We want a portable brass sundial with a compass, sold as a desk piece and gift by museum and maritime shops. It has to look like an old instrument and really tell the time. Plan on 1,500 a year. Customers live anywhere from the equator to 55° north, and the same article must suit them all. It should read sun time to the quarter hour, so the compass's north and the dial's noon line must agree within 3°. People will stand it on sills and garden tables up to 5° out of level. Once set for a place it must stay set, yet move under a light finger, 2 N at most.

Packed, it goes in our existing gift box, 100 x 100 x 50 mm inside, and may weigh 250 g at most to stay in the postage band. It will be posted and carried in bags, so the compass must survive knocks. Someone will also lean a fingertip on whatever stands up: allow 10 N. Use is dry, indoors or out, but keep dust out of the compass.

A small brassware workshop will make it. Factory cost should be €60 or less, with no more than €2,000 for special tooling over the whole run. Assembly is by hand at a bench with ordinary hand tools. Nobody there is a watchmaker, so don't count on bending or tuning small pieces to make them work.

# The design

**What the brief settles**

The hard cases are latitude 0 and 55°, a table 5° out of level, a 10 N fingertip at the top of an upright piece, and a knock in the post. The box and the 250 g limit shape the layout. The tooling money rules out press dies for the plate pieces.

**1. One hour scale for every latitude: tilt the dial**

A level dial with an adjustable gnomon fails. Its three o'clock line lies at atan(sin latitude): 19° from noon at latitude 20, but 39° at 55. So the gnomon's edge is fixed at 60° to the hour ring, and the ring tilts with it. Flat suits 60° north; raised by 60° it suits the equator. One scale then serves the whole range.

The ring is 65 mm across. It has eighth-hour lines between six and six, and quarters beyond. At six o'clock neighbouring lines are still about 0.6 mm apart, measured square across them, at the scale's inner circle, for a 0.3 mm line.

**2. Compass under the dial**

Side by side, a 65 mm ring and a 44 mm compass bowl need 109 mm. They would fit the 100 mm box only from corner to corner, on a longer plate, and mass is short. The bowl therefore sits under the ring and is read through its 47 mm bore. Packed height is 22.5 to the top of the base, 13.5 for the bowl, 1.6 for a nut, 1.2 for the ring and 6.5 for the gnomon's posts: 45.3 mm. The gnomon folds west, and the latitude arc folds inward over the east half, so they do not lie on each other.

**3. A thin base on three screws**

Three feet cannot rock. They stand at 40.5 mm radius on a three-armed plate of 2 mm brass. The plate has about 3,750 mm² of area, so each millimetre of thickness weighs 32 g. The whole comes to about 225 g, and a 3 mm plate would break the limit.

Two millimetres holds only 2.5 turns of M5 x 0.8. Turned bushes, pressed in from below, give 6.3 mm of thread. Each screw can rise 13.2 mm before its tapered toe enters the bush. Over the widest spacing, 70 mm, that corrects more than 10°.

**4. A tilt hinge that stays put**

Notches would limit the latitude to steps, so friction holds the ring. A tightly fitted pin alone would lose its grip with slight wear. Here a screwed pin squeezes three disc springs against the hinge leaf. Half flat, they are compressed 3 x 0.075 = 0.225 mm, so 0.05 mm of wear costs about a fifth of the force. With one spring it would cost two thirds.

At 78 N, two rubbing faces give about 2 x 0.2 x 78 x 2 = 62 N mm. The ring's weight needs an estimated 9. At the free edge, 64.5 mm away, that is about 1 N. The pin is set with a screwdriver and locked by a nut.

**5. Reading the latitude**

A 2.5 mm thick arc stands in a notch in the ring's east side. Its centre is not on the hinge, so every tick is placed where the ring's top face actually crosses. The lowest marks fall on the arc's tongue: 52, 58 and 60 are there, but 54 and 56 would cut the 0.5 mm wall beside the pivot pin and are left off.

**6. Upright pieces with solid stops**

The gnomon turns on trunnions between two posts, and a small set screw gives it friction. Its heel meets a wall milled in the ring's rib. Ten newtons at the tip puts 10 x 32 / 4.2 = 76 N on the heel.

The arc turns on a coiled spring pin, which supplies its own friction. A tail under the tongue meets a web in the bracket. Ten newtons at the tip gives about 300 N mm at the pin, where the tongue sees about 150 MPa in bending, before allowing for engraving and twist. Half-hard C260 yields near 360 MPa, but the tip is some 20 mm north of the pin, so the push adds about 200 N mm of twist; the combined stress must be worked out before release.

The raised ring yields to a fingertip until it meets a stop, and must then be set again. Upright, 10 N at its free edge puts 10 x 64.5 / 6.4 = 101 N on the leaf's tail.

The gnomon's height comes from the midsummer sun, which stands 53° over the ring at noon. An edge reaching about 36 mm up throws its shadow 29 mm north of centre. The scale starts at 24.5.

**7. A needle that survives the post**

The needle hangs by a sapphire vee jewel on a hardened point. The glass is 0.6 mm above the cap and the jewel's cone is 0.8 deep, so the needle cannot jump off. That alone would let the point hammer the jewel, so the needle is also lifted and clamped.

A knob under the base drives a screw that bends up a flat bronze leaf. The leaf raises a sleeve around the pivot, which presses the cap square against the glass. The sleeve needs 0.5 + 0.6 = 1.1 mm. The screw rises 0.8 part-way along the leaf, which would give at least 1.35 at the sleeve. The surplus becomes clamping force, an estimated 1.3 N. The knob seats on the bowl after 1.6 turns, so nobody adjusts anything.

The needle's south end is heavier, to offset the field's dip in the middle of the latitude range. The pivot is magnetic steel, but it stands on the needle's own axis. The disc springs and the arc's pin are A4 stainless and the other metal around the needle is brass or bronze, so that nothing pulls it aside.

**8. Keeping north and noon together**

The card has a lug in a keyway. The lock knob is off centre and must pass its hole in the base, so the bowl fits one way only. Countersunk heads centre bowl, hinge block and ring. With 0.05 mm of error at each hole, the block's screws 9 mm apart and the ring's 9.4 apart each give about 0.6°. Bowl and card add about 0.35°. Allow 2° in all, before the needle's own error.

**Making**

- Base, ring, gnomon, arc: laser cut from C260 brass sheet. Dies would eat the tooling money. Fits, seats and small threads are machined afterwards.
- Card, needle, lifter: laser cut from thin sheet or strip, all flat.
- Bowl, bushes, posts, sleeve, screws, hinge pin: turned from C360 bar. The bowl's seats are bored in one chucking.
- Hinge block, leaf, arc bracket: milled from C360 bar, with open slots a cutter can reach.
- Needle cap: turned in C260, because its neck is staked.
- Pivot: 420 stainless, turned, hardened and lapped.
- Glass retainer: coiled from hard brass wire.
- Finish: most of the visible brass is darkened and rubbed back, the ring and arc further, so that their scales stand out.
- Bought: glass, jewel, disc springs, spring pin, clip, screws and nuts, all stock sizes to hold the €60.

**Assembly**

1. Press the bushes into the base. Screw on the hinge block; fit leaf, springs and pin, set the friction and lock the nut. Run in the levelling screws.
2. Stake the cap in the needle, fix the jewel, check the balance and magnetise the needle.
3. Into the bowl go pivot, lock screw and clip, lifter, sleeve, card, needle, glass and retainer. Screw the bowl to the base from below.
4. Pin the arc in its bracket and screw the bracket down.
5. Put the posts on the gnomon, fix them to the ring with nuts, and set the friction screw.
6. Screw the ring to the leaf and check the heading.

**Check against the brief**

- Old look: antique-finished brass and engraved scales; to be judged on a first piece.
- Equator to 55° north: met for setting the dial. The ring tilts 0 to 90°. Latitude 55 is judged between the ticks for 52 and 58.
- Quarter-hour reading: missed when the sun is low over the ring. The ring always lies parallel to level ground at 60° north, so the December noon sun is only 6.6° over it, and even at the equator it lights the ring's face for under three hours either side of noon. The gnomon's edge starts 5.7 mm up, and its shadow then overshoots the ring. With a higher sun the scale gives quarters, if the user allows for the local difference between magnetic and true north. Before release the flat scale must give way to an equinoctial ring, set parallel to the equator, with a rod square through its centre and equal hours on its inner wall, which must be deeper on the noon side so that the ring does not shade it at the equinoxes. That means a new ring, gnomon and latitude arc. The model doesn't have these yet: it still shows the flat scale, with the gnomon and arc made for it.
- North within 3°: 2° estimated, to which the needle's error must be added once measured; to be tested.
- Table 5° out: met, over 10°. There is no spirit level; the user judges level by eye or with a separate one.
- Stays set, 2 N at most: about 1 N calculated; to be tested.
- 10 N fingertip: to be tested, above all at the bracket's stop web, which is 0.55 mm thick in the middle. The arc's tail presses on it with about 300 / 3.75 = 80 N. Its stress, that of the arc's tongue and that of the ring's 3.3 mm strip beside the notch must be worked out first.
- Knocks: needle clamp to be tested. Hanging free, the dipping needle keeps an estimated 0.5 mm over the card from latitude 0 to 60, but its cap comes as close as 0.2 mm to the parts around it, a gap still to be worked out with tolerances.
- Dust: the glass is held down but not sealed; to be tested. If dust gets in, the glass needs a gasket, which isn't in the model yet.
- Box: met, 86.5 x 85.5 x 45.3 mm.
- 250 g: met for the instrument alone, about 225 g. The buyer must say whether the limit takes in the gift box, for which 25 g is left.
- €60 and €2,000: not costed. Laser-cut plate, stock parts and the absence of dies serve them. Quotes at 1,500 a year must settle both.
- Hand assembly: to be tested. Screwdriver, small spanner, pliers and a hand press do nearly all of it; the needle also needs a magnetiser. No piece is bent to adjust it, but a first batch must show that the needles balance without trimming. Two friction screws do need setting: the hinge pin goes 0.225 / 0.5 = 0.45 turn past first contact; the gnomon's screw still needs such a rule.

design.py (build123d, millimetres) builds the pieces and their assembly, and ends with product, the parts list, where each made piece names the folder of its shop programs. Its other words: bodies: what moves as one, the first standing still; joins: how the copies of a body hold; joints: a tree, each at 0 in the pose drawn; holds_by: the pair that keeps a setting, or hand, or load; flexible: thin and springy; stops: copies that meet at the end of a range; followers: pushed along until they touch; order: each copy with the way it comes from, and how far; show: about six seconds of the product at work; comes_out: pulls right out; limbs: a latch, tab or flap that bends as part of its piece; yearly: how many are made in a year; spec: the ratings, loads, sizes and flows of such a product.

FILE: design.py
"""Brass inclining sundial with compass. +y is north (noon), +x is east."""
from math import acos, asin, cos, degrees, radians, sin, sqrt, tan

from build123d import *


PITCH = {1.6: 0.35, 2: 0.4, 2.5: 0.45, 3: 0.5, 5: 0.8}  # metric coarse threads
CLEAR = {1.6: 1.8, 2: 2.2}  # their clearance holes
SCREW, SMALL_SCREW = 2, 1.6
SINK, DOME, HEAD_RIM = {1.6: 3, 2: 3.8}, 0.25, 0.3  # ISO 2010 heads, which centre what they hold: diameter; dome and slot, in thread diameters; rim
PAN_D, PAN_H = 3.2, 1  # ISO 1580 M1.6
NUTS = {2: (4, 1.6), 3: (5.5, 2.4)}  # ISO 4032: across flats, height
LINE_W, LINE_DEPTH = 0.3, 0.3  # engraved lines
TIGHT, PLAY = 0.08, 0.05  # knurled press fits and running fits, on the diameter
EDGE = 0.3  # chamfer of turned pieces

# Base and legs
BASE_T, BULGE_R, ARM_R, ARM_ANGLE, SCOOP_R = 2, 31, 46, 10, 28
LEG_PLACES = PolarLocations(40.5, 3, -90).locations
LEG_D, LEG_L = 5, 23  # M5
TOE_L, TOE_D, LEG_ROOT = 3.5, 2.8, 3.8
LEG_RELIEF = 1.2
KNOB_D, KNOB_H, KNOB_GROOVE, KNOB_GROOVE_D = 12, 3.5, 0.6, 11
TEETH, TOOTH_DEPTH = 52, 0.35  # straight knurl
BUSH_D, BUSH_H = 8, 3.8
BUSH_SEAT, BUSH_LIP = 7, 0.5  # knurled spigot
DECK = LEG_L - BUSH_LIP  # top of the base

# Compass; heights are above the base
BOWL_D, BOWL_H, BORE_D = 44, 13.5, 38.2
FLOOR_T, WELL_D, SHELF_Z, SHELF_D, LEDGE_Z = 2.3, 24, 3.5, 36, 4.9  # the lifter lies on the shelf, and the card over it on the ledge
CARD_T, CARD_D, CARD_HOLE = 0.5, 38, 5
KEY_AT, KEYWAY_D, KEY_D = (0, -18.7), 3, 2.9  # a lug on the card sets its north
BOWL_SCREWS = PolarLocations(15, 3, 0).locations
CARD_RINGS, CARD_STEP, CARD_POINTS, CARD_ARROW = (4, 11, 15.5, 18), 5, 16, 9
GLASS_D, GLASS_T, GLASS_Z, SEAT_D, MOUTH = 41, 1.5, 10.1, 41.2, 0.2
WIRE_D, WIRE_R, WIRE_GAP = 1.5, 20.35, 12  # the gap lets it close enough to pass the bowl's mouth
GROOVE_D, GROOVE_W = 42.4, 1.45  # its lip wedges the retainer down on the glass
PIVOT_SHANK, PIVOT_COLLAR, PIVOT_COLLAR_H, PIVOT_STEM = 2, 3.2, 0.9, 1.2  # knurled shank
POINT_L, POINT_D = 1.5, 0.1  # the point ends in a ball
JEWEL_D, JEWEL_H, VEE_D, VEE_DEPTH = 2, 1.2, 1.8, 0.8
NEEDLE_Z, NEEDLE_T, NEEDLE_R, NEEDLE_HUB, NEEDLE_BEARING = 7.2, 0.5, 16.5, 6.5, 222
NEEDLE_HALF = [(NEEDLE_R, 0), (12, 0.9), (7, 1.8), (0, 1.2), (-13.3, 1.2), (-NEEDLE_R, 0)]  # south end heavy, against the field's dip in the middle of the arc's range
CAP_D, CAP_H, CAP_WINDOW = 4.5, 1.8, 1.5
CAP_NECK, NEEDLE_HOLE, CAP_FLARE, CAP_FLARE_H = 3, 3.2, 3.8, 0.3  # staking swells the neck to fill the hole
CAP_BORE, CAP_LIP = 2.05, 0.3
CAP_TOP = NEEDLE_Z + NEEDLE_T + CAP_H
JEWEL_Z = CAP_TOP - CAP_LIP - JEWEL_H
PIVOT_H = JEWEL_Z + VEE_DEPTH - FLOOR_T

# Needle lifter: a screw under the base bends up a leaf under the card, and a sleeve on the pivot clamps the cap square against the glass with about 1.3 N
LIFTER_T, LIFTER_R, LIFTER_EYE = 0.2, 2, 2
LIFTER_SCREWS = [(-15.5, -3), (-15.5, 3)]
SLEEVE_D, SLEEVE_BORE, SLEEVE_GAP = 3.6, 1.3, 0.5  # it rests this far under the cap
LOCK_X, LOCK_D, LOCK_STROKE, LOCK_ROOT, LOCK_RELIEF = -4.5, 3, 0.8, 2.3, 1  # M3
LOCK_KNOB_D, LOCK_KNOB_H, LOCK_HOLE = 10, 6, 10.5  # the knob passes the base only with the card's north at the hinge
CLIP_BORE, CLIP_D, CLIP_T, CLIP_GAP = 1.5, 4, 0.4, 1.3  # DIN 6799 1.5 keeps the screw in
SLEEVE_Z = SHELF_Z + LIFTER_T
SLEEVE_H = NEEDLE_Z - CAP_FLARE_H - SLEEVE_GAP - SLEEVE_Z
LOCK_L, LOCK_TIP, CLIP_Z = LOCK_STROKE + SHELF_Z, LOCK_D - 2 * EDGE, LOCK_STROKE + FLOOR_T

# Hour ring
RING_D, RING_BORE, RING_T = 65, 47, 1.2
RIB_Y, RIB_R, RIB_W = -40, 31.7, 3.5
TAB_W, TAB_Y, RING_CORNER = 6.5, (-16, 12), 0.4
NOTCH_X, NOTCH_Y = 26.8, (-7, 10)
SCALE_IN, SCALE_OUT, SCALE_HALF, SCALE_RIM = 24.5, 26.3, 28.5, 31.3
HOURS, MARKS_AN_HOUR = 8, 8
BORDER, RIB_SPAN, SCALLOPS, SCALLOP_R = 0.5, (8, 33), 6, 0.7  # engraved ornament; the span is in degrees from the middle of the rib
RING_SCREWS = [(-4.7, 26.7), (4.7, 26.7)]
HEEL_SEAT_W, HEEL_SEAT_DEPTH = 4.5, 0.8
RING_Z = DECK + BOWL_H + NUTS[SCREW][1]  # the south post's nut rests on the bowl's rim
DIAL_Z = RING_Z + RING_T

# Ring hinge
HINGE_Y, HINGE_DROP, HINGE_OPEN = 32, 3.3, 90
BLOCK_W, BLOCK_T, BLOCK_FRONT, BLOCK_FOOT, SPRING_GAP = 14, 6, 23, 6, 1.5
BLOCK_SCREWS = [(-4.5, 26), (4.5, 26)]
LEAF_W, LEAF_FRONT, LEAF_TONGUE, LEAF_TAIL, LEAF_SLOPE = 15, 24, 5, 7, 5.5  # the tail meets the block's foot when the ring stands upright
HINGE_PIN, PIN_L, PIN_PLAIN, PIN_SEAT, PIN_HEAD_L, PIN_SLOT = 3, 13.5, 5.5, 4, 3.4, 1  # M3; its head runs in the east knuckle and loads the springs
DISC_D, DISC_BORE, DISC_T, DISC_FREE, DISCS = 6, 3.2, 0.3, 0.45, 3  # disc springs in series
DISC_H = (DISC_T + DISC_FREE) / 2  # pressed half flat, they give 78 N
HINGE_Z, HINGE_HOLE, LEAF_T = RING_Z - HINGE_DROP, HINGE_PIN + PLAY, HINGE_DROP + BLOCK_T / 2

# Gnomon; (y, z, corner radius) from its axis
STYLE_ANGLE, STYLE_Y, STYLE_H = 60, -18, 37  # the shadow edge, and its foot on the dial
POST_D, POST_H, POST_Y, AXIS_H = 5.5, 6.5, (-20.5, 15), 4
STUD_D, STUD_L, STUD_PLAIN, STUD_SEAT = 2, 2.8, 0.9, 2.05  # M2; its plain neck, in a reamed hole of the ring, locates the post
PLATE_T, BAR_H, BAR_ROUND, BAR_ROUND_Y = 2.5, 3.4, 1.2, 7
POST_HOLE, TRUNNION_D, TRUNNION_L, END_GAP, HEEL_DROP = 2.05, 1.95, 2.2, 0.2, 4.45
GRUB_D, GRUB_L, GRUB_SLOT, GRUB_TAP = 2.5, 3, (0.4, 0.9), 4.3  # ISO 4766 M2.5 in the north post: it sets the end pressure on the bar
HEEL = [(-10, -BAR_H / 2, 0.3), (-10, -HEEL_DROP, 0), (-5, -HEEL_DROP, 0), (-4.3, -BAR_H / 2, 1.2)]
BRACE = [(5, BAR_H / 2, 0.4), (7.4, 8.5, 4.5), (1, 14, 4), (2.7, 21, 0.8), (0.8, 22, 0.3), (4.4, 29, 3)]
WINDOW = [(-12, BAR_H / 2, 0.4), (2.3, BAR_H / 2, 3), (5, 8.3, 3.5), (-1.1, 13.3, 3), (-1.2, 16, 0.4), (-3.6, 16, 0.6)]
AXIS_Z = DIAL_Z + AXIS_H
BAR_ENDS = (POST_Y[0] + POST_D / 2, POST_Y[1] - POST_D / 2 - END_GAP)

# Latitude arc and its bracket
ARC_X, ARC_Y, ARC_R, ARC_W, ARC_SWEEP, ARC_TIP = 30, 6, 29.5, 6, 75, (1.5, 3)
ARC_SCALE, LATITUDES = (0.8, 3, 5.5), range(50, -11, -2)  # from the outer edge; degrees north
TONGUE_SCALE, TONGUE_LATITUDES = (1.8, 2.8), (52, 58, 60)  # the ring lies flat at 60; the scale runs on down the tongue, clear of the wall over the pin
BRACKET_H, FOOT_W, FOOT_L, FOOT_T, FORK_W, FORK_DEPTH = 20.3, 12, 9, 2, 2.5, 6
BRACKET_SCREWS = [(-4, -3.6), (-4, 3.6)]
TONGUE_L, ARC_PIN_DROP, SHOULDER_GAP = 4.5, 1.5, 0.15
ARC_HOLE, ARC_PIN, ARC_PIN_BORE = 1.5, 1.62, 1  # ISO 8750 pin of coiled strip, at its free size: it springs out against fork and tongue
TAIL_D, TAIL_X, TAIL_L, WEB_H, WEB_CORNER = 1.9, 0.25, 1.35, 1.2, 1.1  # the tongue's tail meets a web in the fork
ARC_Z, ARC_PIN_Z = DECK + BRACKET_H + SHOULDER_GAP, DECK + BRACKET_H - ARC_PIN_DROP
ARC_CENTRE, TONGUE_W = ARC_R - ARC_W / 2, FORK_W - PLAY

UP = (Align.CENTER, Align.CENTER, Align.MIN)
DOWN = (Align.CENTER, Align.CENTER, Align.MAX)


def polar(r, angle):
    return Vector(r, 0).rotate(Axis.Z, angle)


def rounded(corners):
    """A polygon from (x, y, corner radius)."""
    with BuildSketch(mode=Mode.PRIVATE) as shape:
        Polygon(*[c[:2] for c in corners], align=None)
        for x, y, r in corners:
            if r:
                fillet(shape.vertices().sort_by_distance((x, y, 0))[0], r)
    return shape.sketch


def turned(profile):
    """A solid of revolution about z from (diameter, z)."""
    with BuildPart(mode=Mode.PRIVATE) as body:
        with BuildSketch(Plane.XZ):
            Polygon(*[(d / 2, z) for d, z in profile], align=None)
        revolve(axis=Axis.Z)
    return body.part


def grooves(lines, face, depth=LINE_DEPTH):
    """The metal that engraving takes out of the plane face."""
    strips = [trace(line, LINE_W).face() for line in lines]
    with BuildPart(mode=Mode.PRIVATE) as cut:
        with BuildSketch(face):
            add(strips)
        extrude(amount=depth, dir=-face.z_dir)
    return cut.part


def arc(r, start, end, centre=(0, 0)):
    return Edge.make_circle(r, Plane(centre), start, end)


def countersink(d):
    return CounterSinkHole(CLEAR[d] / 2, SINK[d] / 2, counter_sink_angle=90)


def base_outline():
    reach = BULGE_R + SCOOP_R
    blend = ARM_ANGLE + degrees(acos((reach**2 + ARM_R**2 - SCOOP_R**2) / (2 * reach * ARM_R)))
    with BuildSketch() as outline:
        with BuildLine():
            for a in (-90, 30, 150):
                RadiusArc(polar(ARM_R, a - ARM_ANGLE), polar(ARM_R, a + ARM_ANGLE), -ARM_R)
                RadiusArc(polar(ARM_R, a + ARM_ANGLE), polar(BULGE_R, a + blend), SCOOP_R)
                RadiusArc(polar(BULGE_R, a + blend), polar(BULGE_R, a + 120 - blend), -BULGE_R)
                RadiusArc(polar(BULGE_R, a + 120 - blend), polar(ARM_R, a + 120 - ARM_ANGLE), SCOOP_R)
        make_face()
    return outline.sketch


def make_base():
    with BuildPart() as base:
        extrude(base_outline(), -BASE_T, dir=(0, 0, 1))
        with Locations(*LEG_PLACES):
            Hole(BUSH_SEAT / 2)
        with Locations((LOCK_X, 0)):
            Hole(LOCK_HOLE / 2)
        with Locations(*BOWL_SCREWS), Locations(Pos(0, 0, -BASE_T) * Rot(180, 0, 0)):
            countersink(SCREW)
        with Locations(*BLOCK_SCREWS):
            Hole(SCREW / 2)
        with Locations((ARC_X, ARC_Y)), Locations(*BRACKET_SCREWS):
            Hole(SMALL_SCREW / 2)
    return base.part


def make_bush():
    with BuildPart() as bush:
        Cylinder(BUSH_D / 2, BUSH_H, align=DOWN)
        Cylinder((BUSH_SEAT + TIGHT) / 2, BASE_T + BUSH_LIP, align=UP)
        ends = bush.edges().filter_by(GeomType.CIRCLE).group_by(Axis.Z)
        chamfer(ends[0] + ends[-1], EDGE)
        Hole(LEG_D / 2)
    return bush.part


def knurl_outline():
    return [tuple(polar(KNOB_D / 2 - TOOTH_DEPTH * (k % 2), 180 * k / TEETH))[:2] for k in range(2 * TEETH)]


def make_leg():
    toe, lead, rim = TOE_L - LEG_L, (LEG_D - LEG_ROOT) / 2, KNOB_D - 2 * EDGE
    with BuildPart() as leg:
        with BuildSketch():
            Polygon(*knurl_outline(), align=None)
        extrude(amount=KNOB_H)
        add(turned([(0, 0), (rim, 0), (rim + KNOB_H, KNOB_H / 2), (rim, KNOB_H), (0, KNOB_H)]), mode=Mode.INTERSECT)
        with BuildSketch(Plane.XY.offset(KNOB_H / 2)):
            Circle(KNOB_D)
            Circle(KNOB_GROOVE_D / 2, mode=Mode.SUBTRACT)
        extrude(amount=KNOB_GROOVE / 2, both=True, mode=Mode.SUBTRACT)
        add(turned([(0, -LEG_L), (TOE_D, -LEG_L), (LEG_ROOT, toe - lead), (LEG_D, toe), (LEG_D, -LEG_RELIEF), (LEG_ROOT, -LEG_RELIEF), (LEG_ROOT, 0), (0, 0)]))
    return leg.part


def make_bowl():
    with BuildPart() as bowl:
        Cylinder(BOWL_D / 2, BOWL_H, align=UP)
        chamfer(bowl.edges().filter_by(GeomType.CIRCLE), EDGE)
        for d, z, height in ((WELL_D, FLOOR_T, BOWL_H), (SHELF_D, SHELF_Z, BOWL_H), (BORE_D, LEDGE_Z, BOWL_H), (SEAT_D, GLASS_Z, BOWL_H), (GROOVE_D, GLASS_Z + GLASS_T, GROOVE_W)):
            with Locations((0, 0, z)):
                Cylinder(d / 2, height, align=UP, mode=Mode.SUBTRACT)
        chamfer(bowl.edges().group_by(Axis.Z)[-1].sort_by(SortBy.RADIUS)[0], MOUTH)
        with Locations((*KEY_AT, LEDGE_Z)):
            Cylinder(KEYWAY_D / 2, BOWL_H, align=UP, mode=Mode.SUBTRACT)
        Hole(PIVOT_SHANK / 2)
        with Locations(*BOWL_SCREWS):
            Hole(SCREW / 2)
        with Locations(*LIFTER_SCREWS):
            Hole(SMALL_SCREW / 2)
        with Locations((LOCK_X, 0)):
            Hole(LOCK_D / 2)
    return bowl.part


def card_scale():
    hub, rose, inner, outer = CARD_RINGS
    ticks = [Edge.make_line(polar(inner if a % 90 else hub, a), polar(outer, a)) for a in range(0, 360, CARD_STEP)]
    points = [Edge.make_line(polar(hub, k * 360 / CARD_POINTS), polar(rose, k * 360 / CARD_POINTS)) for k in range(CARD_POINTS) if k % 4]
    north = [Edge.make_line(polar(inner, 90), polar(rose, 90 + side)) for side in (-CARD_ARROW, CARD_ARROW)]
    return ticks + points + north + [arc(r, 0, 360) for r in CARD_RINGS]


def card_outline():
    with BuildSketch() as outline:
        Circle(CARD_D / 2)
        with Locations(KEY_AT):
            Circle(KEY_D / 2)
        Circle(CARD_HOLE / 2, mode=Mode.SUBTRACT)
    return outline.sketch


def make_card():
    with BuildPart() as card:
        extrude(card_outline(), CARD_T)
        add(grooves(card_scale(), Plane.XY.offset(CARD_T), CARD_T / 4), mode=Mode.SUBTRACT)
    return card.part


def make_pivot():
    shank, end, ball = PIVOT_SHANK + TIGHT, EDGE - FLOOR_T, PIVOT_H - POINT_D / 2
    with BuildPart() as pivot:
        add(turned([(0, end), (shank - EDGE, end), (shank, end + EDGE), (shank, 0), (PIVOT_COLLAR, 0), (PIVOT_COLLAR, PIVOT_COLLAR_H),
                    (PIVOT_STEM, PIVOT_COLLAR_H), (PIVOT_STEM, PIVOT_H - POINT_L), (POINT_D, ball), (0, ball)]))
        with Locations((0, 0, ball)):
            Sphere(POINT_D / 2, arc_size1=0, align=UP)
    return pivot.part


def needle_outline():
    with BuildSketch() as outline:
        Polygon(*NEEDLE_HALF, align=None)
        mirror(about=Plane.XZ)
        Circle(NEEDLE_HUB / 2)
        Circle(NEEDLE_HOLE / 2, mode=Mode.SUBTRACT)
    return outline.sketch


def make_needle():
    with BuildPart() as needle:
        extrude(needle_outline(), NEEDLE_T, dir=(0, 0, 1))
    return needle.part


def make_cap(staked=True):
    upset = (CAP_FLARE_H * (CAP_FLARE**2 - CAP_BORE**2) + NEEDLE_T * (NEEDLE_HOLE**2 - CAP_NECK**2)) / (CAP_NECK**2 - CAP_BORE**2)
    neck, flare, flare_h = (NEEDLE_HOLE, CAP_FLARE, CAP_FLARE_H) if staked else (CAP_NECK, CAP_NECK, upset)
    with BuildPart() as cap:
        with Locations((0, 0, NEEDLE_T)):
            Cylinder(CAP_D / 2, CAP_H, align=UP)
        chamfer(cap.edges().sort_by(Axis.Z)[-1], EDGE)
        Cylinder(neck / 2, NEEDLE_T, align=UP)
        Cylinder(flare / 2, flare_h, align=DOWN)
        Hole(CAP_WINDOW / 2)
        with Locations((0, 0, NEEDLE_T + CAP_H - CAP_LIP)):
            Cylinder(CAP_BORE / 2, 2 * CAP_H, align=DOWN, mode=Mode.SUBTRACT)
    return cap.part


def make_jewel():
    return turned([(0, VEE_DEPTH), (2 * POINT_D, VEE_DEPTH), (VEE_D, 0), (JEWEL_D, 0), (JEWEL_D, JEWEL_H), (0, JEWEL_H)])


def lifter_outline():
    with BuildSketch() as outline:
        Polygon((0, 0), *LIFTER_SCREWS[::-1], align=None)
        offset(amount=LIFTER_R)
        Circle(LIFTER_EYE / 2, mode=Mode.SUBTRACT)
        with Locations(*LIFTER_SCREWS):
            Circle(CLEAR[SMALL_SCREW] / 2, mode=Mode.SUBTRACT)
    return outline.sketch


def make_lifter():
    with BuildPart() as lifter:
        extrude(lifter_outline(), LIFTER_T, dir=(0, 0, 1))
    return lifter.part


def make_sleeve():
    with BuildPart() as sleeve:
        Cylinder(SLEEVE_D / 2, SLEEVE_H, align=UP)
        chamfer(sleeve.edges().sort_by(Axis.Z)[0], EDGE)
        Hole(SLEEVE_BORE / 2)
    return sleeve.part


def make_lock_screw():
    groove, head = CLIP_Z - PLAY, CLIP_Z + CLIP_T
    with BuildPart() as screw:
        Cylinder(LOCK_KNOB_D / 2, LOCK_KNOB_H, align=DOWN)
        chamfer(screw.edges().filter_by(GeomType.CIRCLE), EDGE)
        add(turned([(0, 0), (LOCK_ROOT, 0), (LOCK_ROOT, LOCK_RELIEF), (LOCK_D, LOCK_RELIEF), (LOCK_D, groove - EDGE), (LOCK_TIP, groove), (CLIP_BORE, groove),
                    (CLIP_BORE, head), (LOCK_TIP, head), (LOCK_TIP, LOCK_L - EDGE), (LOCK_TIP - 2 * EDGE, LOCK_L), (0, LOCK_L)]))
    return screw.part


def make_clip():
    with BuildPart() as clip:
        with BuildSketch():
            Circle(CLIP_D / 2)
            Circle(CLIP_BORE / 2, mode=Mode.SUBTRACT)
            Rectangle(CLIP_D, CLIP_GAP, align=(Align.MIN, Align.CENTER), mode=Mode.SUBTRACT)
        extrude(amount=CLIP_T)
    return clip.part


def make_glass():
    with BuildPart() as glass:
        Cylinder(GLASS_D / 2, GLASS_T, align=UP)
    return glass.part


def make_retainer():
    with BuildPart() as retainer:
        with BuildSketch(Plane.XZ), Locations((WIRE_R, 0)):
            Circle(WIRE_D / 2)
        revolve(axis=Axis.Z, revolution_arc=360 - WIRE_GAP)
    return retainer.part


def hour_point(side, hours, r):
    """Where the shadow crosses the circle r, so many hours after (side 1) or before (side -1) noon."""
    foot = Vector(side * PLATE_T / 2 * (1 if hours <= 6 else -1), STYLE_Y)  # the gnomon's near edge casts it, beyond six hours its far edge
    way = Vector(side * sin(radians(STYLE_ANGLE)) * sin(radians(15 * hours)), cos(radians(15 * hours))).normalized()
    return foot + way * (sqrt(r**2 - foot.cross(way).Z ** 2) - foot.dot(way))


def ring_scale():
    lines, south, north = [], NOTCH_Y[0] - 2 * LINE_W, NOTCH_Y[1] + 2 * LINE_W
    for side, k in [(side, k) for side in (-1, 1) for k in range(HOURS * MARKS_AN_HOUR + 1)]:
        hours = k / MARKS_AN_HOUR
        reach = SCALE_RIM if hours % 1 == 0 else SCALE_HALF if hours % 0.5 == 0 else SCALE_OUT
        if any(p.X > SCALE_OUT and south < p.Y < north for p in (hour_point(side, hours, reach), hour_point(side, hours, min(reach, SCALE_HALF)))):
            reach = SCALE_OUT  # beside the notch
        if hours <= 6 or k % 2 == 0:  # quarters only, where the lines crowd
            lines.append(Edge.make_line(hour_point(side, hours, SCALE_IN), hour_point(side, hours, reach)))
    last = -Vector(1, 0).get_angle(hour_point(1, HOURS, SCALE_OUT))
    rim = [degrees(asin(y / SCALE_RIM)) for y in (south, north)]
    return lines + [arc(SCALE_IN, 0, 360), arc(SCALE_OUT, last, 180 - last), arc(SCALE_RIM, rim[1], 360 + rim[0])]

def ring_ornament():
    """Borders on the tabs and the rib, and two rows of scallops on each half of the rib."""
    lines, centre, x, step = [], Vector(0, RIB_Y), TAB_W / 2 - BORDER, (RIB_SPAN[1] - RIB_SPAN[0]) / SCALLOPS
    for side, y in zip((-1, 1), TAB_Y):
        end, root = y + side * BORDER, side * sqrt(SCALE_IN**2 - x**2)
        lines += Wire.make_polygon([(-x, root), (-x, end), (x, end), (x, root)], close=False).edges()
        lines += [arc(RIB_R + way * (RIB_W / 2 - BORDER), *sorted(90 + side * a for a in RIB_SPAN), centre) for way in (-1, 1)]
        for k in range(1, 2 * SCALLOPS):
            angle = 90 + side * (RIB_SPAN[0] + k * step / 2)
            lines.append(arc(SCALLOP_R, angle + 90, angle + 270, centre + polar(RIB_R + k % 2, angle)))
    return lines

def ring_outline():
    with BuildSketch() as outline:
        with Locations((0, RIB_Y)):
            Circle(RIB_R + RIB_W / 2)
            Circle(RIB_R - RIB_W / 2, mode=Mode.SUBTRACT)
        with Locations((0, TAB_Y[0])):
            Rectangle(TAB_W, RING_D, align=(Align.CENTER, Align.MAX))
        with Locations((0, TAB_Y[1])):
            Rectangle(TAB_W, RING_D, align=(Align.CENTER, Align.MIN))
        Circle(RING_D / 2, mode=Mode.INTERSECT)
        add(Circle(RING_D / 2, mode=Mode.PRIVATE) - Circle(RING_BORE / 2, mode=Mode.PRIVATE))
        with Locations((NOTCH_X, NOTCH_Y[0])):
            Rectangle(RING_D, NOTCH_Y[1] - NOTCH_Y[0], align=Align.MIN, mode=Mode.SUBTRACT)
        fillet(outline.vertices().filter_by(lambda v: abs(v.X) > 1 and abs(v.Y) > 1), RING_CORNER)
    return outline.sketch


def make_ring():
    with BuildPart() as ring:
        extrude(ring_outline(), RING_T)
        with Locations(*[(0, y) for y in POST_Y]):
            Hole(STUD_SEAT / 2)
        with Locations((0, 0, RING_T)), Locations(*RING_SCREWS):
            countersink(SCREW)
        with Locations((-PLATE_T / 2, RIB_Y + RIB_R, RING_T)):  # its west wall stops the gnomon upright
            Box(HEEL_SEAT_W, 2 * RIB_W, HEEL_SEAT_DEPTH, align=(Align.MIN, Align.CENTER, Align.MAX), mode=Mode.SUBTRACT)
        add(grooves(ring_scale() + ring_ornament(), Plane.XY.offset(RING_T)), mode=Mode.SUBTRACT)
    return ring.part


def make_block():
    axis, front = HINGE_Z - DECK, HINGE_Y - BLOCK_T / 2
    with BuildPart() as block:
        with BuildSketch(Plane.YZ):
            with Locations((BLOCK_FRONT, 0)):
                Rectangle(front - BLOCK_FRONT, BLOCK_FOOT, align=Align.MIN)
            with Locations((front, 0)):
                Rectangle(BLOCK_T, axis, align=Align.MIN)
            with Locations((HINGE_Y, axis)):
                Circle(BLOCK_T / 2)
        extrude(amount=BLOCK_W / 2, both=True)
        with Locations((-LEAF_TONGUE / 2, front, 0)):
            Box(LEAF_TONGUE + SPRING_GAP, BLOCK_T, axis + BLOCK_T, align=Align.MIN, mode=Mode.SUBTRACT)
        with Locations(Plane((BLOCK_W / 2, HINGE_Y, axis), z_dir=(1, 0, 0))):
            CounterBoreHole(HINGE_PIN / 2, PIN_SEAT / 2, BLOCK_W / 2)
        with Locations((0, 0, BLOCK_FOOT)), Locations(*BLOCK_SCREWS):
            countersink(SCREW)
    return block.part


def make_leaf():
    with BuildPart() as leaf:
        with BuildSketch(), Locations((0, LEAF_FRONT)):
            Rectangle(LEAF_W, HINGE_Y - HINGE_DROP - LEAF_FRONT, align=(Align.CENTER, Align.MIN))
            Rectangle(LEAF_TONGUE, HINGE_Y + LEAF_TAIL - LEAF_FRONT, align=(Align.CENTER, Align.MIN))
        extrude(amount=-LEAF_T)
        chamfer(leaf.edges().filter_by(Axis.X).sort_by_distance((0, HINGE_Y + LEAF_TAIL, 0))[0], LEAF_SLOPE)
        with Locations(Plane((0, HINGE_Y, -HINGE_DROP), z_dir=(1, 0, 0))):
            Hole(HINGE_HOLE / 2)
        with Locations(*RING_SCREWS):
            Hole(SCREW / 2)
    return leaf.part


def make_hinge_pin():
    with BuildPart() as pin:
        Cylinder((PIN_SEAT - PLAY) / 2, PIN_HEAD_L, align=UP)
        Cylinder(HINGE_PIN / 2, PIN_L, align=DOWN)
        ends = pin.edges().filter_by(GeomType.CIRCLE).sort_by(Axis.Z)
        chamfer([ends[0], ends[-1]], EDGE)
        with Locations((0, 0, PIN_HEAD_L)):
            Box(PIN_SEAT, PIN_SLOT, PIN_SLOT, align=DOWN, mode=Mode.SUBTRACT)
    return pin.part


def make_disc():
    return turned([(DISC_D, -DISC_H / 2), (DISC_D, DISC_T - DISC_H / 2), (DISC_BORE, DISC_H / 2), (DISC_BORE, DISC_H / 2 - DISC_T)])


def make_post(tapped=False):
    with BuildPart() as post:
        Cylinder(POST_D / 2, POST_H, align=UP)
        Cylinder(STUD_D / 2, STUD_L, align=DOWN)
        ends = post.edges().filter_by(GeomType.CIRCLE).sort_by(Axis.Z)
        chamfer([ends[0], ends[-1]], EDGE)
        with Locations(Plane((0, 0, AXIS_H), z_dir=(0, 1, 0))):
            Hole(POST_HOLE / 2)
        if tapped:
            with Locations(Plane((0, POST_D / 2, AXIS_H), z_dir=(0, 1, 0))):
                Hole(GRUB_D / 2, GRUB_TAP)
    return post.part


def make_grub():
    with BuildPart() as grub:
        Cylinder(GRUB_D / 2, GRUB_L, align=DOWN)
        chamfer(grub.edges().sort_by(Axis.Z)[0], PITCH[GRUB_D])
        Box(GRUB_D, *GRUB_SLOT, align=DOWN, mode=Mode.SUBTRACT)
    return grub.part


def gnomon_outline():
    style = lambda z: STYLE_Y + (z + AXIS_H) / tan(radians(STYLE_ANGLE))
    (south, north), top, tip = BAR_ENDS, BAR_H / 2, STYLE_H - AXIS_H
    with BuildSketch() as outline:
        add(rounded([(south, -top, 0), *HEEL, (north, -top, 0), (north, top, 0), *BRACE, (style(tip), tip, 0.6), (style(top), top, 0.3), (south, top, 0)]))
        add(rounded(WINDOW), mode=Mode.SUBTRACT)
    return outline.sketch


def make_gnomon():
    with BuildPart() as gnomon:
        with BuildSketch(Plane.YZ):
            add(gnomon_outline())
        extrude(amount=PLATE_T / 2, both=True)
        with BuildSketch(Plane.XZ.offset(-BAR_ROUND_Y)):
            Rectangle(PLATE_T, BAR_H)
            RectangleRounded(PLATE_T, BAR_H, BAR_ROUND, mode=Mode.SUBTRACT)
        extrude(amount=BAR_ROUND_Y - BAR_ENDS[1], mode=Mode.SUBTRACT)
        with BuildSketch(Plane.XZ.offset(TRUNNION_L - BAR_ENDS[0])):
            Circle(TRUNNION_D / 2)
        extrude(amount=BAR_ENDS[0] - BAR_ENDS[1] - 2 * TRUNNION_L)
    return gnomon.part


def tail_pocket():
    with BuildSketch(mode=Mode.PRIVATE) as pocket, Locations((TAIL_X - TAIL_D / 2, 0)):
        RectangleRounded(2 * PLATE_T, FORK_W, WEB_CORNER, align=(Align.MIN, Align.CENTER))
    return pocket.sketch


def make_bracket():
    with BuildPart() as bracket:
        Box(PLATE_T, ARC_W, BRACKET_H, align=UP)
        fillet(bracket.edges().group_by(Axis.Z)[-1].sort_by(Axis.X)[0], ARC_PIN_DROP)
        with Locations((PLATE_T / 2, 0)):
            Box(FOOT_L, FOOT_W, FOOT_T, align=(Align.MAX, Align.CENTER, Align.MIN))
        with Locations((0, 0, BRACKET_H)):
            Box(PLATE_T, FORK_W, FORK_DEPTH - WEB_H, align=DOWN, mode=Mode.SUBTRACT)
        with BuildSketch(Plane.XY.offset(BRACKET_H)):
            add(tail_pocket())
        extrude(amount=-FORK_DEPTH, mode=Mode.SUBTRACT)
        with Locations(Plane((0, 0, BRACKET_H - ARC_PIN_DROP), z_dir=(0, 1, 0))):
            Hole(ARC_HOLE / 2)
        with Locations((0, 0, FOOT_T)), Locations(*BRACKET_SCREWS):
            countersink(SMALL_SCREW)
    return bracket.part


def arc_angle(latitude, r):
    """How far up the arc the dial's face crosses the radius r at this latitude."""
    tilt = radians(STYLE_ANGLE - latitude)
    centre = (ARC_Y + ARC_CENTRE - HINGE_Y) * sin(tilt) + (ARC_Z - HINGE_Z) * cos(tilt)
    return degrees(tilt + asin((DIAL_Z - HINGE_Z - centre) / r))


def arc_scale():
    centre, (outer, inner, tens) = Vector(ARC_CENTRE, 0), (ARC_R - s for s in ARC_SCALE)
    marks = [(lat, outer, inner if lat % 10 else tens) for lat in LATITUDES] + [(lat, *(ARC_R - s for s in TONGUE_SCALE)) for lat in TONGUE_LATITUDES]
    ticks = [Edge.make_line(*(centre + polar(r, 180 - arc_angle(lat, radii[0])) for r in radii)) for lat, *radii in marks]
    return ticks + [arc(r, 180 - ARC_SWEEP + 2, 180 - arc_angle(LATITUDES[0], outer), centre) for r in (outer, inner)]


def arc_outline():
    centre = Vector(ARC_CENTRE, 0)
    with BuildSketch() as outline:
        with BuildLine():
            outer = CenterArc(centre, ARC_R, 180, -ARC_SWEEP)
            inner = CenterArc(centre, ARC_R - ARC_W, 180, -ARC_SWEEP)
            Line(outer @ 0, inner @ 0)
            Line(outer @ 1, inner @ 1)
        make_face()
        for edge, r in zip((outer, inner), ARC_TIP):
            fillet(outline.vertices().sort_by_distance(edge @ 1)[0], r)
        Rectangle(TONGUE_W, TONGUE_L, align=(Align.CENTER, Align.MAX))
    return outline.sketch


def make_arc():
    with BuildPart() as quadrant:
        with BuildSketch(Plane.YZ):
            add(arc_outline())
        extrude(amount=PLATE_T / 2, both=True)
        with Locations((TAIL_X, 0, -TONGUE_L)):
            Cylinder(TAIL_D / 2, TAIL_L, align=DOWN)
        with Locations(Plane((0, 0, ARC_PIN_Z - ARC_Z), z_dir=(0, 1, 0))):
            Hole(ARC_HOLE / 2)
        add(grooves(arc_scale(), Plane.YZ.offset(PLATE_T / 2)), mode=Mode.SUBTRACT)
    return quadrant.part


def make_arc_pin():
    with BuildPart() as pin:
        Cylinder(ARC_PIN / 2, ARC_W)
        chamfer(pin.edges().filter_by(GeomType.CIRCLE), EDGE / 2)
        Hole(ARC_PIN_BORE / 2)
    return pin.part


def make_screw(d, length):
    """Raised countersunk; the origin is at the countersink's rim."""
    head, dome, tip = SINK[d] / 2, DOME * d, HEAD_RIM - length
    with BuildPart() as screw:
        with BuildSketch(Plane.XZ):
            with BuildLine():
                Polyline((0, HEAD_RIM + dome), (0, tip), (d / 2, tip), (d / 2, d / 2 - head), (head, 0), (head, HEAD_RIM))
                TangentArc((0, HEAD_RIM + dome), (head, HEAD_RIM), tangent=(1, 0))
            make_face()
        revolve(axis=Axis.Z)
        Box(2 * head, dome, HEAD_RIM + dome, align=UP, mode=Mode.SUBTRACT)
    return screw.part


def make_pan_screw(d, length):
    with BuildPart() as screw:
        Cylinder(PAN_D / 2, PAN_H, align=UP)
        fillet(screw.edges().sort_by(Axis.Z)[-1], PAN_H / 2)
        with Locations((0, 0, PAN_H)):
            Box(PAN_D, DOME * d, DOME * d, align=DOWN, mode=Mode.SUBTRACT)
        Cylinder(d / 2, length, align=DOWN)
    return screw.part


def make_nut(d):
    flats, height = NUTS[d]
    with BuildPart() as nut:
        with BuildSketch():
            RegularPolygon(flats / 2, 6, major_radius=False)
        extrude(amount=height)
        Hole(d / 2)
    return nut.part


if __name__ == "__main__":
    bush, leg, nut, disc = make_bush(), make_leg(), make_nut(STUD_D), make_disc()
    screw, block_screw, bracket_screw, lifter_screw = make_screw(SCREW, 5), make_screw(SCREW, 8), make_screw(SMALL_SCREW, 4), make_pan_screw(SMALL_SCREW, 3)
    needle_place = Pos(0, 0, DECK + NEEDLE_Z) * Rot(0, 0, NEEDLE_BEARING)
    hinge = Pos(0, HINGE_Y, HINGE_Z) * Rot(0, 90, 0)
    assembly = Compound(children=[
        Pos(0, 0, DECK) * make_base(),  # Base-1
        *[Pos(0, 0, DECK - BASE_T) * place * bush for place in LEG_PLACES],  # Leg bush
        *[Pos(0, 0, LEG_L) * place * leg for place in LEG_PLACES],  # Levelling screw
        Pos(0, 0, DECK) * make_bowl(),  # Bowl-1
        Pos(0, 0, DECK + LEDGE_Z) * make_card(),  # Card-1
        Pos(0, 0, DECK + FLOOR_T) * make_pivot(),  # Pivot-1
        Pos(0, 0, DECK + SHELF_Z) * make_lifter(),  # Lifter-1
        Pos(0, 0, DECK + SLEEVE_Z) * make_sleeve(),  # Lifter sleeve-1
        Pos(LOCK_X, 0, DECK - LOCK_STROKE) * make_lock_screw(),  # Lock screw-1
        Pos(LOCK_X, 0, DECK + FLOOR_T) * Rot(0, 0, 90) * make_clip(),  # Lock clip-1
        needle_place * make_needle(),  # Needle-1
        needle_place * make_cap(),  # Needle cap-1
        Pos(0, 0, DECK + JEWEL_Z) * make_jewel(),  # Jewel-1
        Pos(0, 0, DECK + GLASS_Z) * make_glass(),  # Glass-1
        Pos(0, 0, DECK + GLASS_Z + GLASS_T + WIRE_D / 2) * Rot(0, 0, WIRE_GAP / 2 - 90) * make_retainer(),  # Retainer-1
        Pos(0, 0, DECK) * make_block(),  # Hinge block-1
        Pos(0, 0, RING_Z) * make_leaf(),  # Hinge leaf-1
        *[hinge * Pos(0, 0, LEAF_TONGUE / 2 + (k + 0.5) * DISC_H) * Rot(180 * k, 0, 0) * disc for k in range(DISCS)],  # Disc spring
        hinge * Pos(0, 0, LEAF_TONGUE / 2 + DISCS * DISC_H) * make_hinge_pin(),  # Hinge pin-1
        hinge * Pos(0, 0, -BLOCK_W / 2) * Rot(180, 0, 30) * make_nut(HINGE_PIN),  # Hinge nut-1
        Pos(0, 0, RING_Z) * make_ring(),  # Hour ring-1
        Pos(0, POST_Y[0], DIAL_Z) * make_post(),  # South post-1
        Pos(0, POST_Y[1], DIAL_Z) * make_post(tapped=True),  # North post-1
        Pos(0, BAR_ENDS[1] + TRUNNION_L + GRUB_L, AXIS_Z) * Rot(-90, 0, 0) * make_grub(),  # Friction screw-1
        *[Pos(0, y, DECK + BOWL_H) * nut for y in POST_Y],  # Post nut
        Pos(0, 0, AXIS_Z) * make_gnomon(),  # Gnomon-1
        Pos(ARC_X, ARC_Y, DECK) * make_bracket(),  # Arc bracket-1
        Pos(ARC_X, ARC_Y, ARC_Z) * make_arc(),  # Latitude arc-1
        Pos(ARC_X, ARC_Y, ARC_PIN_Z) * Rot(90, 0, 0) * make_arc_pin(),  # Arc pin-1
        *[Pos(0, 0, DECK - BASE_T) * place * Rot(180, 0, 0) * screw for place in BOWL_SCREWS],  # Bowl screw
        *[Pos(x, y, DECK + BLOCK_FOOT) * block_screw for x, y in BLOCK_SCREWS],  # Block screw
        *[Pos(x, y, DIAL_Z) * Rot(0, 0, -20) * screw for x, y in RING_SCREWS],  # Ring screw
        *[Pos(ARC_X + x, ARC_Y + y, DECK + FOOT_T) * Rot(0, 0, -45) * bracket_screw for x, y in BRACKET_SCREWS],  # Bracket screw
        *[Pos(x, y, DECK + SLEEVE_Z) * lifter_screw for x, y in LIFTER_SCREWS],  # Lifter screw
    ])

BRASS, RUBBED = "#94663c brass", "#b8a274 brass"  # antique finish; the scales are rubbed back further


def thread(d, start, end, male=False):
    return {"male": male, "d": d, "pitch": PITCH[d], "from": start, "to": end}


def made(name, material, finish=BRASS, **more):
    return {name: {"folder": name.lower().replace(" ", "_"), "material": material, "finish": finish, **more}}


def bought_screw(d, length):
    return {"bought": f"slotted raised countersunk screw M{d} x {length}, brass (ISO 2010)", "material": "brass", "finish": BRASS,
            "threads": [thread(d, [0, 0, (d - SINK[d]) / 2], [0, 0, HEAD_RIM - length], True)]}


def copies(name, count):
    return [f"{name}-{k + 1}" for k in range(count)]


def put(names, way=(0, 0, 1), travel=20):
    return {"put": [names] if isinstance(names, str) else names, "from": way, "travel": travel}


LOCK_TURN, LIFT = 360 * LOCK_STROKE / PITCH[LOCK_D], GLASS_Z - CAP_TOP
LIFTER_ROOT = LIFTER_SCREWS[0][0] + PAN_D / 2
LIFTER_RISE = degrees(asin((SLEEVE_GAP + LIFT) / (SLEEVE_D / 2 - EDGE - LIFTER_ROOT)))
GNOMON_FOLD, ARC_FOLD = 95, 91.3

product = {
    "name": "Brass inclining sundial with compass",
    "yearly": 1500,
    "pieces": {  # C260 is half-hard sheet, and hard-drawn wire for the retainer
        **made("Base", "brass C260"),
        **made("Leg bush", "brass C360", threads=[thread(LEG_D, [0, 0, -BUSH_H], [0, 0, BASE_T + BUSH_LIP])]),
        **made("Levelling screw", "brass C360", threads=[thread(LEG_D, [0, 0, -LEG_RELIEF], [0, 0, TOE_L - LEG_L], True)]),
        **made("Bowl", "brass C360", threads=[thread(LOCK_D, [LOCK_X, 0, 0], [LOCK_X, 0, FLOOR_T])]),
        **made("Card", "brass C260", "blackened brass"),
        **made("Pivot", "stainless steel 420", "steel"),
        **made("Lifter", "phosphor bronze", "bronze", flexible=True),
        **made("Lifter sleeve", "brass C360", "brass"),
        **made("Lock screw", "brass C360", threads=[thread(LOCK_D, [0, 0, LOCK_RELIEF], [0, 0, CLIP_Z - PLAY], True)]),
        **made("Needle", "spring steel", "nickel"),
        **made("Needle cap", "brass C260", "brass", set=True),
        **made("Retainer", "brass C260", "brass", flexible=True),
        **made("Hinge block", "brass C360", threads=[thread(HINGE_PIN, [-BLOCK_W / 2, HINGE_Y, HINGE_Z - DECK], [-LEAF_TONGUE / 2, HINGE_Y, HINGE_Z - DECK])]),
        **made("Hinge leaf", "brass C360"),
        **made("Hinge pin", "brass C360", threads=[thread(HINGE_PIN, [0, 0, -PIN_PLAIN], [0, 0, -PIN_L], True)]),
        **made("Hour ring", "brass C260", RUBBED),
        **made("South post", "brass C360"),
        **made("North post", "brass C360", threads=[thread(GRUB_D, [0, POST_D / 2, AXIS_H], [0, POST_D / 2 - GRUB_TAP, AXIS_H])]),
        **made("Gnomon", "brass C260"),
        **made("Arc bracket", "brass C360"),
        **made("Latitude arc", "brass C260", RUBBED),
        "Jewel": {"bought": "sapphire vee jewel 2 x 1.2", "material": "glass", "finish": "clear", "grams": 0.01},
        "Glass": {"bought": "flat watch glass 41 x 1.5", "material": "glass", "finish": "clear", "grams": 5},
        "Lock clip": {"bought": "DIN6799 1.5", "material": "phosphor bronze", "finish": "bronze"},
        "Disc spring": {"bought": "disc spring washer 6 x 3.2 x 0.3, free height 0.45, stainless A4", "material": "stainless steel 316", "finish": "steel", "grams": 0.05},
        "Hinge nut": {"bought": "ISO4032 M3", "material": "brass", "finish": BRASS},
        "Arc pin": {"bought": "coiled spring pin 1.5 x 6, stainless A4 (ISO 8750)", "material": "stainless steel 316", "finish": "steel", "grams": 0.06, "flexible": True},
        "Friction screw": {"bought": "slotted set screw M2.5 x 3, brass, with thread lock (ISO 4766)", "material": "brass", "finish": BRASS,
                           "threads": [thread(GRUB_D, [0, 0, 0], [0, 0, -GRUB_L], True)]},
        "Post nut": {"bought": "ISO4032 M2", "material": "brass", "finish": BRASS},
        "Bowl screw": bought_screw(SCREW, 5),
        "Block screw": bought_screw(SCREW, 8),
        "Ring screw": bought_screw(SCREW, 5),
        "Bracket screw": bought_screw(SMALL_SCREW, 4),
        "Lifter screw": {"bought": "slotted pan head screw M1.6 x 3, brass (ISO 1580)", "material": "brass", "finish": "brass",
                         "threads": [thread(SMALL_SCREW, [0, 0, 0], [0, 0, -3], True)]},
    },
    "bodies": {
        "base": ["Base-1"],
        "dial": ["Hour ring-1", "Hinge leaf-1", "South post-1", "North post-1", "Friction screw-1", *copies("Post nut", 2), *copies("Ring screw", 2)],
        "gnomon": ["Gnomon-1"],
        "arc": ["Latitude arc-1"],
        "needle": ["Needle-1", "Needle cap-1", "Jewel-1"],
        "sleeve": ["Lifter sleeve-1"],
        "lock": ["Lock screw-1", "Lock clip-1"],
        **{f"leg {k}": [f"Levelling screw-{k}"] for k in (1, 2, 3)},
    },
    "joins": [
        *[[bush, "Base-1", "press"] for bush in copies("Leg bush", 3)],
        ["Pivot-1", "Bowl-1", "press"],
        ["Needle cap-1", "Needle-1", "stake"],
        ["Jewel-1", "Needle cap-1", "glue"],  # shellac
        ["Card-1", "Bowl-1", "glue"],  # shellac
        ["Retainer-1", "Bowl-1", "snap"],
        ["Lock clip-1", "Lock screw-1", "snap"],
        ["Arc pin-1", "Arc bracket-1", "press"],
    ],

    "joints": [
        {"name": "tilt", "type": "hinge", "on": "base", "moves": "dial", "at": [0, HINGE_Y, HINGE_Z], "axis": [-1, 0, 0], "range": [0, HINGE_OPEN],
         "holds_by": ["Disc spring-1", "Hinge leaf-1"]},  # the pin sets about 60 N mm of friction against 9 of weight, and the nut locks it
        {"name": "gnomon fold", "type": "hinge", "on": "dial", "moves": "gnomon", "at": [0, 0, AXIS_Z], "axis": [0, -1, 0], "range": [0, GNOMON_FOLD],
         "holds_by": ["Friction screw-1", "Gnomon-1"]},  # the screw springs the posts apart, and the bar's shoulder rubs on the south post
        {"name": "arc fold", "type": "hinge", "on": "base", "moves": "arc", "at": [ARC_X, ARC_Y, ARC_PIN_Z], "axis": [0, -1, 0], "range": [0, ARC_FOLD],
         "holds_by": ["Arc pin-1", "Latitude arc-1"]},  # folded, it passes the north post with 1 to spare
        {"name": "needle", "type": "turn-slide", "on": "base", "moves": "needle", "at": [0, 0, DECK + FLOOR_T + PIVOT_H], "axis": [0, 0, 1], "range": [0, LIFT],
         "holds_by": "load"},  # it hangs on a point, where it also rocks, and the earth's field turns it
        {"name": "sleeve", "type": "slide", "on": "base", "moves": "sleeve", "at": [0, 0, DECK + SLEEVE_Z], "axis": [0, 0, 1], "range": [0, SLEEVE_GAP + LIFT]},
        {"name": "lock", "type": "screw", "on": "base", "moves": "lock", "at": [LOCK_X, 0, DECK], "axis": [0, 0, 1], "pitch": PITCH[LOCK_D], "range": [0, LOCK_TURN]},
        *[{"name": f"level {k + 1}", "type": "screw", "on": "base", "moves": f"leg {k + 1}", "at": list(place.position), "axis": [0, 0, 1], "pitch": PITCH[LEG_D],
           "range": [0, 360 * LEG_L / PITCH[LEG_D]], "comes_out": True} for k, place in enumerate(LEG_PLACES)],
    ],
    "limbs": [{"name": "lifter", "of": "Lifter-1", "box": [[LIFTER_ROOT, -WELL_D / 2, -1], [WELL_D / 2, WELL_D / 2, 1]], "at": [LIFTER_ROOT, 0, DECK + SHELF_Z],
               "axis": [0, -1, 0], "range": [0, LIFTER_RISE]}],  # the whole leaf bends, and the screw's last half turn springs the cap against the glass
    "followers": [
        {"joint": "lifter", "between": ["lifter", "Lock screw-1"], "toward": -1},
        {"joint": "sleeve", "between": ["Lifter sleeve-1", "lifter"], "toward": -1},
        {"joint": "needle.slide", "between": ["Needle cap-1", "Lifter sleeve-1"], "toward": -1},
    ],
    "stops": [
        {"joint": "tilt", "at": 0, "between": ["Post nut-1", "Bowl-1"]},
        {"joint": "tilt", "at": HINGE_OPEN, "between": ["Hinge leaf-1", "Hinge block-1"]},
        {"joint": "gnomon fold", "at": 0, "between": ["Gnomon-1", "Hour ring-1"]},
        {"joint": "gnomon fold", "at": GNOMON_FOLD, "between": ["Gnomon-1", "Hour ring-1"]},
        {"joint": "arc fold", "at": 0, "between": ["Latitude arc-1", "Arc bracket-1"]},
        {"joint": "arc fold", "at": ARC_FOLD, "between": ["Latitude arc-1", "Ring screw-2"]},
        {"joint": "lock", "at": 0, "between": ["Lock clip-1", "Bowl-1"]},
        {"joint": "lock", "at": LOCK_TURN, "between": ["Lock screw-1", "Bowl-1"]},
        *[{"joint": f"level {k}", "at": 0, "between": [f"Levelling screw-{k}", f"Leg bush-{k}"]} for k in (1, 2, 3)],
    ],
    "order": [
        {"put": ["Base-1"]},
        put(copies("Leg bush", 3), (0, 0, -1)),
        put("Hinge block-1"),
        put(copies("Block screw", 2)),
        put("Hinge leaf-1"),
        *[put(disc) for disc in copies("Disc spring", DISCS)],
        put("Hinge pin-1", (1, 0, 0)),
        put("Hinge nut-1", (-1, 0, 0)),
        put(copies("Levelling screw", 3), travel=30),
        {"group": "needle", "steps": [{"put": ["Needle-1"]}, put("Needle cap-1"), put("Jewel-1", (0, 0, -1))]},
        {"group": "compass", "steps": [
            {"put": ["Bowl-1"]}, put("Pivot-1"), put("Lock screw-1", (0, 0, -1)), {"put": ["Lock clip-1"], "path": [[0, -CLIP_D, 0], [0, 0, 20]]},
            put("Lifter-1"), put(copies("Lifter screw", 2)), put("Lifter sleeve-1"), put("Card-1"), put("@needle"), put("Glass-1"), put("Retainer-1")]},
        put("@compass"),
        put(copies("Bowl screw", 3), (0, 0, -1)),
        {"group": "arc", "steps": [{"put": ["Arc bracket-1"]}, put("Latitude arc-1"), put("Arc pin-1", (0, -1, 0))]},
        put("@arc"),
        put(copies("Bracket screw", 2)),
        {"group": "gnomon", "steps": [{"put": ["Gnomon-1"]}, put("South post-1", (0, -1, 0)), put("North post-1", (0, 1, 0))]},
        {"group": "dial", "steps": [{"put": ["Hour ring-1"]}, put("@gnomon"), put(copies("Post nut", 2), (0, 0, -1)), put("Friction screw-1", (0, 1, 0))]},
        {"put": ["@dial"], "path": [[0, 0, 3], [-50, 0, 0]]},
        put(copies("Ring screw", 2)),
    ],
    "show": [
        {"move": {"needle.turn": 90 - NEEDLE_BEARING}, "seconds": 1},
        {"move": {"tilt": 50}, "seconds": 1.6},
        {"move": {"tilt": 0}, "seconds": 1.2},
        {"move": {"gnomon fold": GNOMON_FOLD}, "seconds": 0.9},
        {"move": {"arc fold": ARC_FOLD}, "seconds": 0.9},
        {"move": {"lock": LOCK_TURN}, "seconds": 0.6},
    ],
    "spec": {"size": [86, 86, 75], "grams": 225, "work": [{"drive": "lock", "by": "finger", "out": "needle.slide", "travel": LIFT}],
             "loads": [{"joint": joint, "newtons": 10} for joint in ("tilt", "gnomon fold", "arc fold")]},  # a fingertip against each stop
}
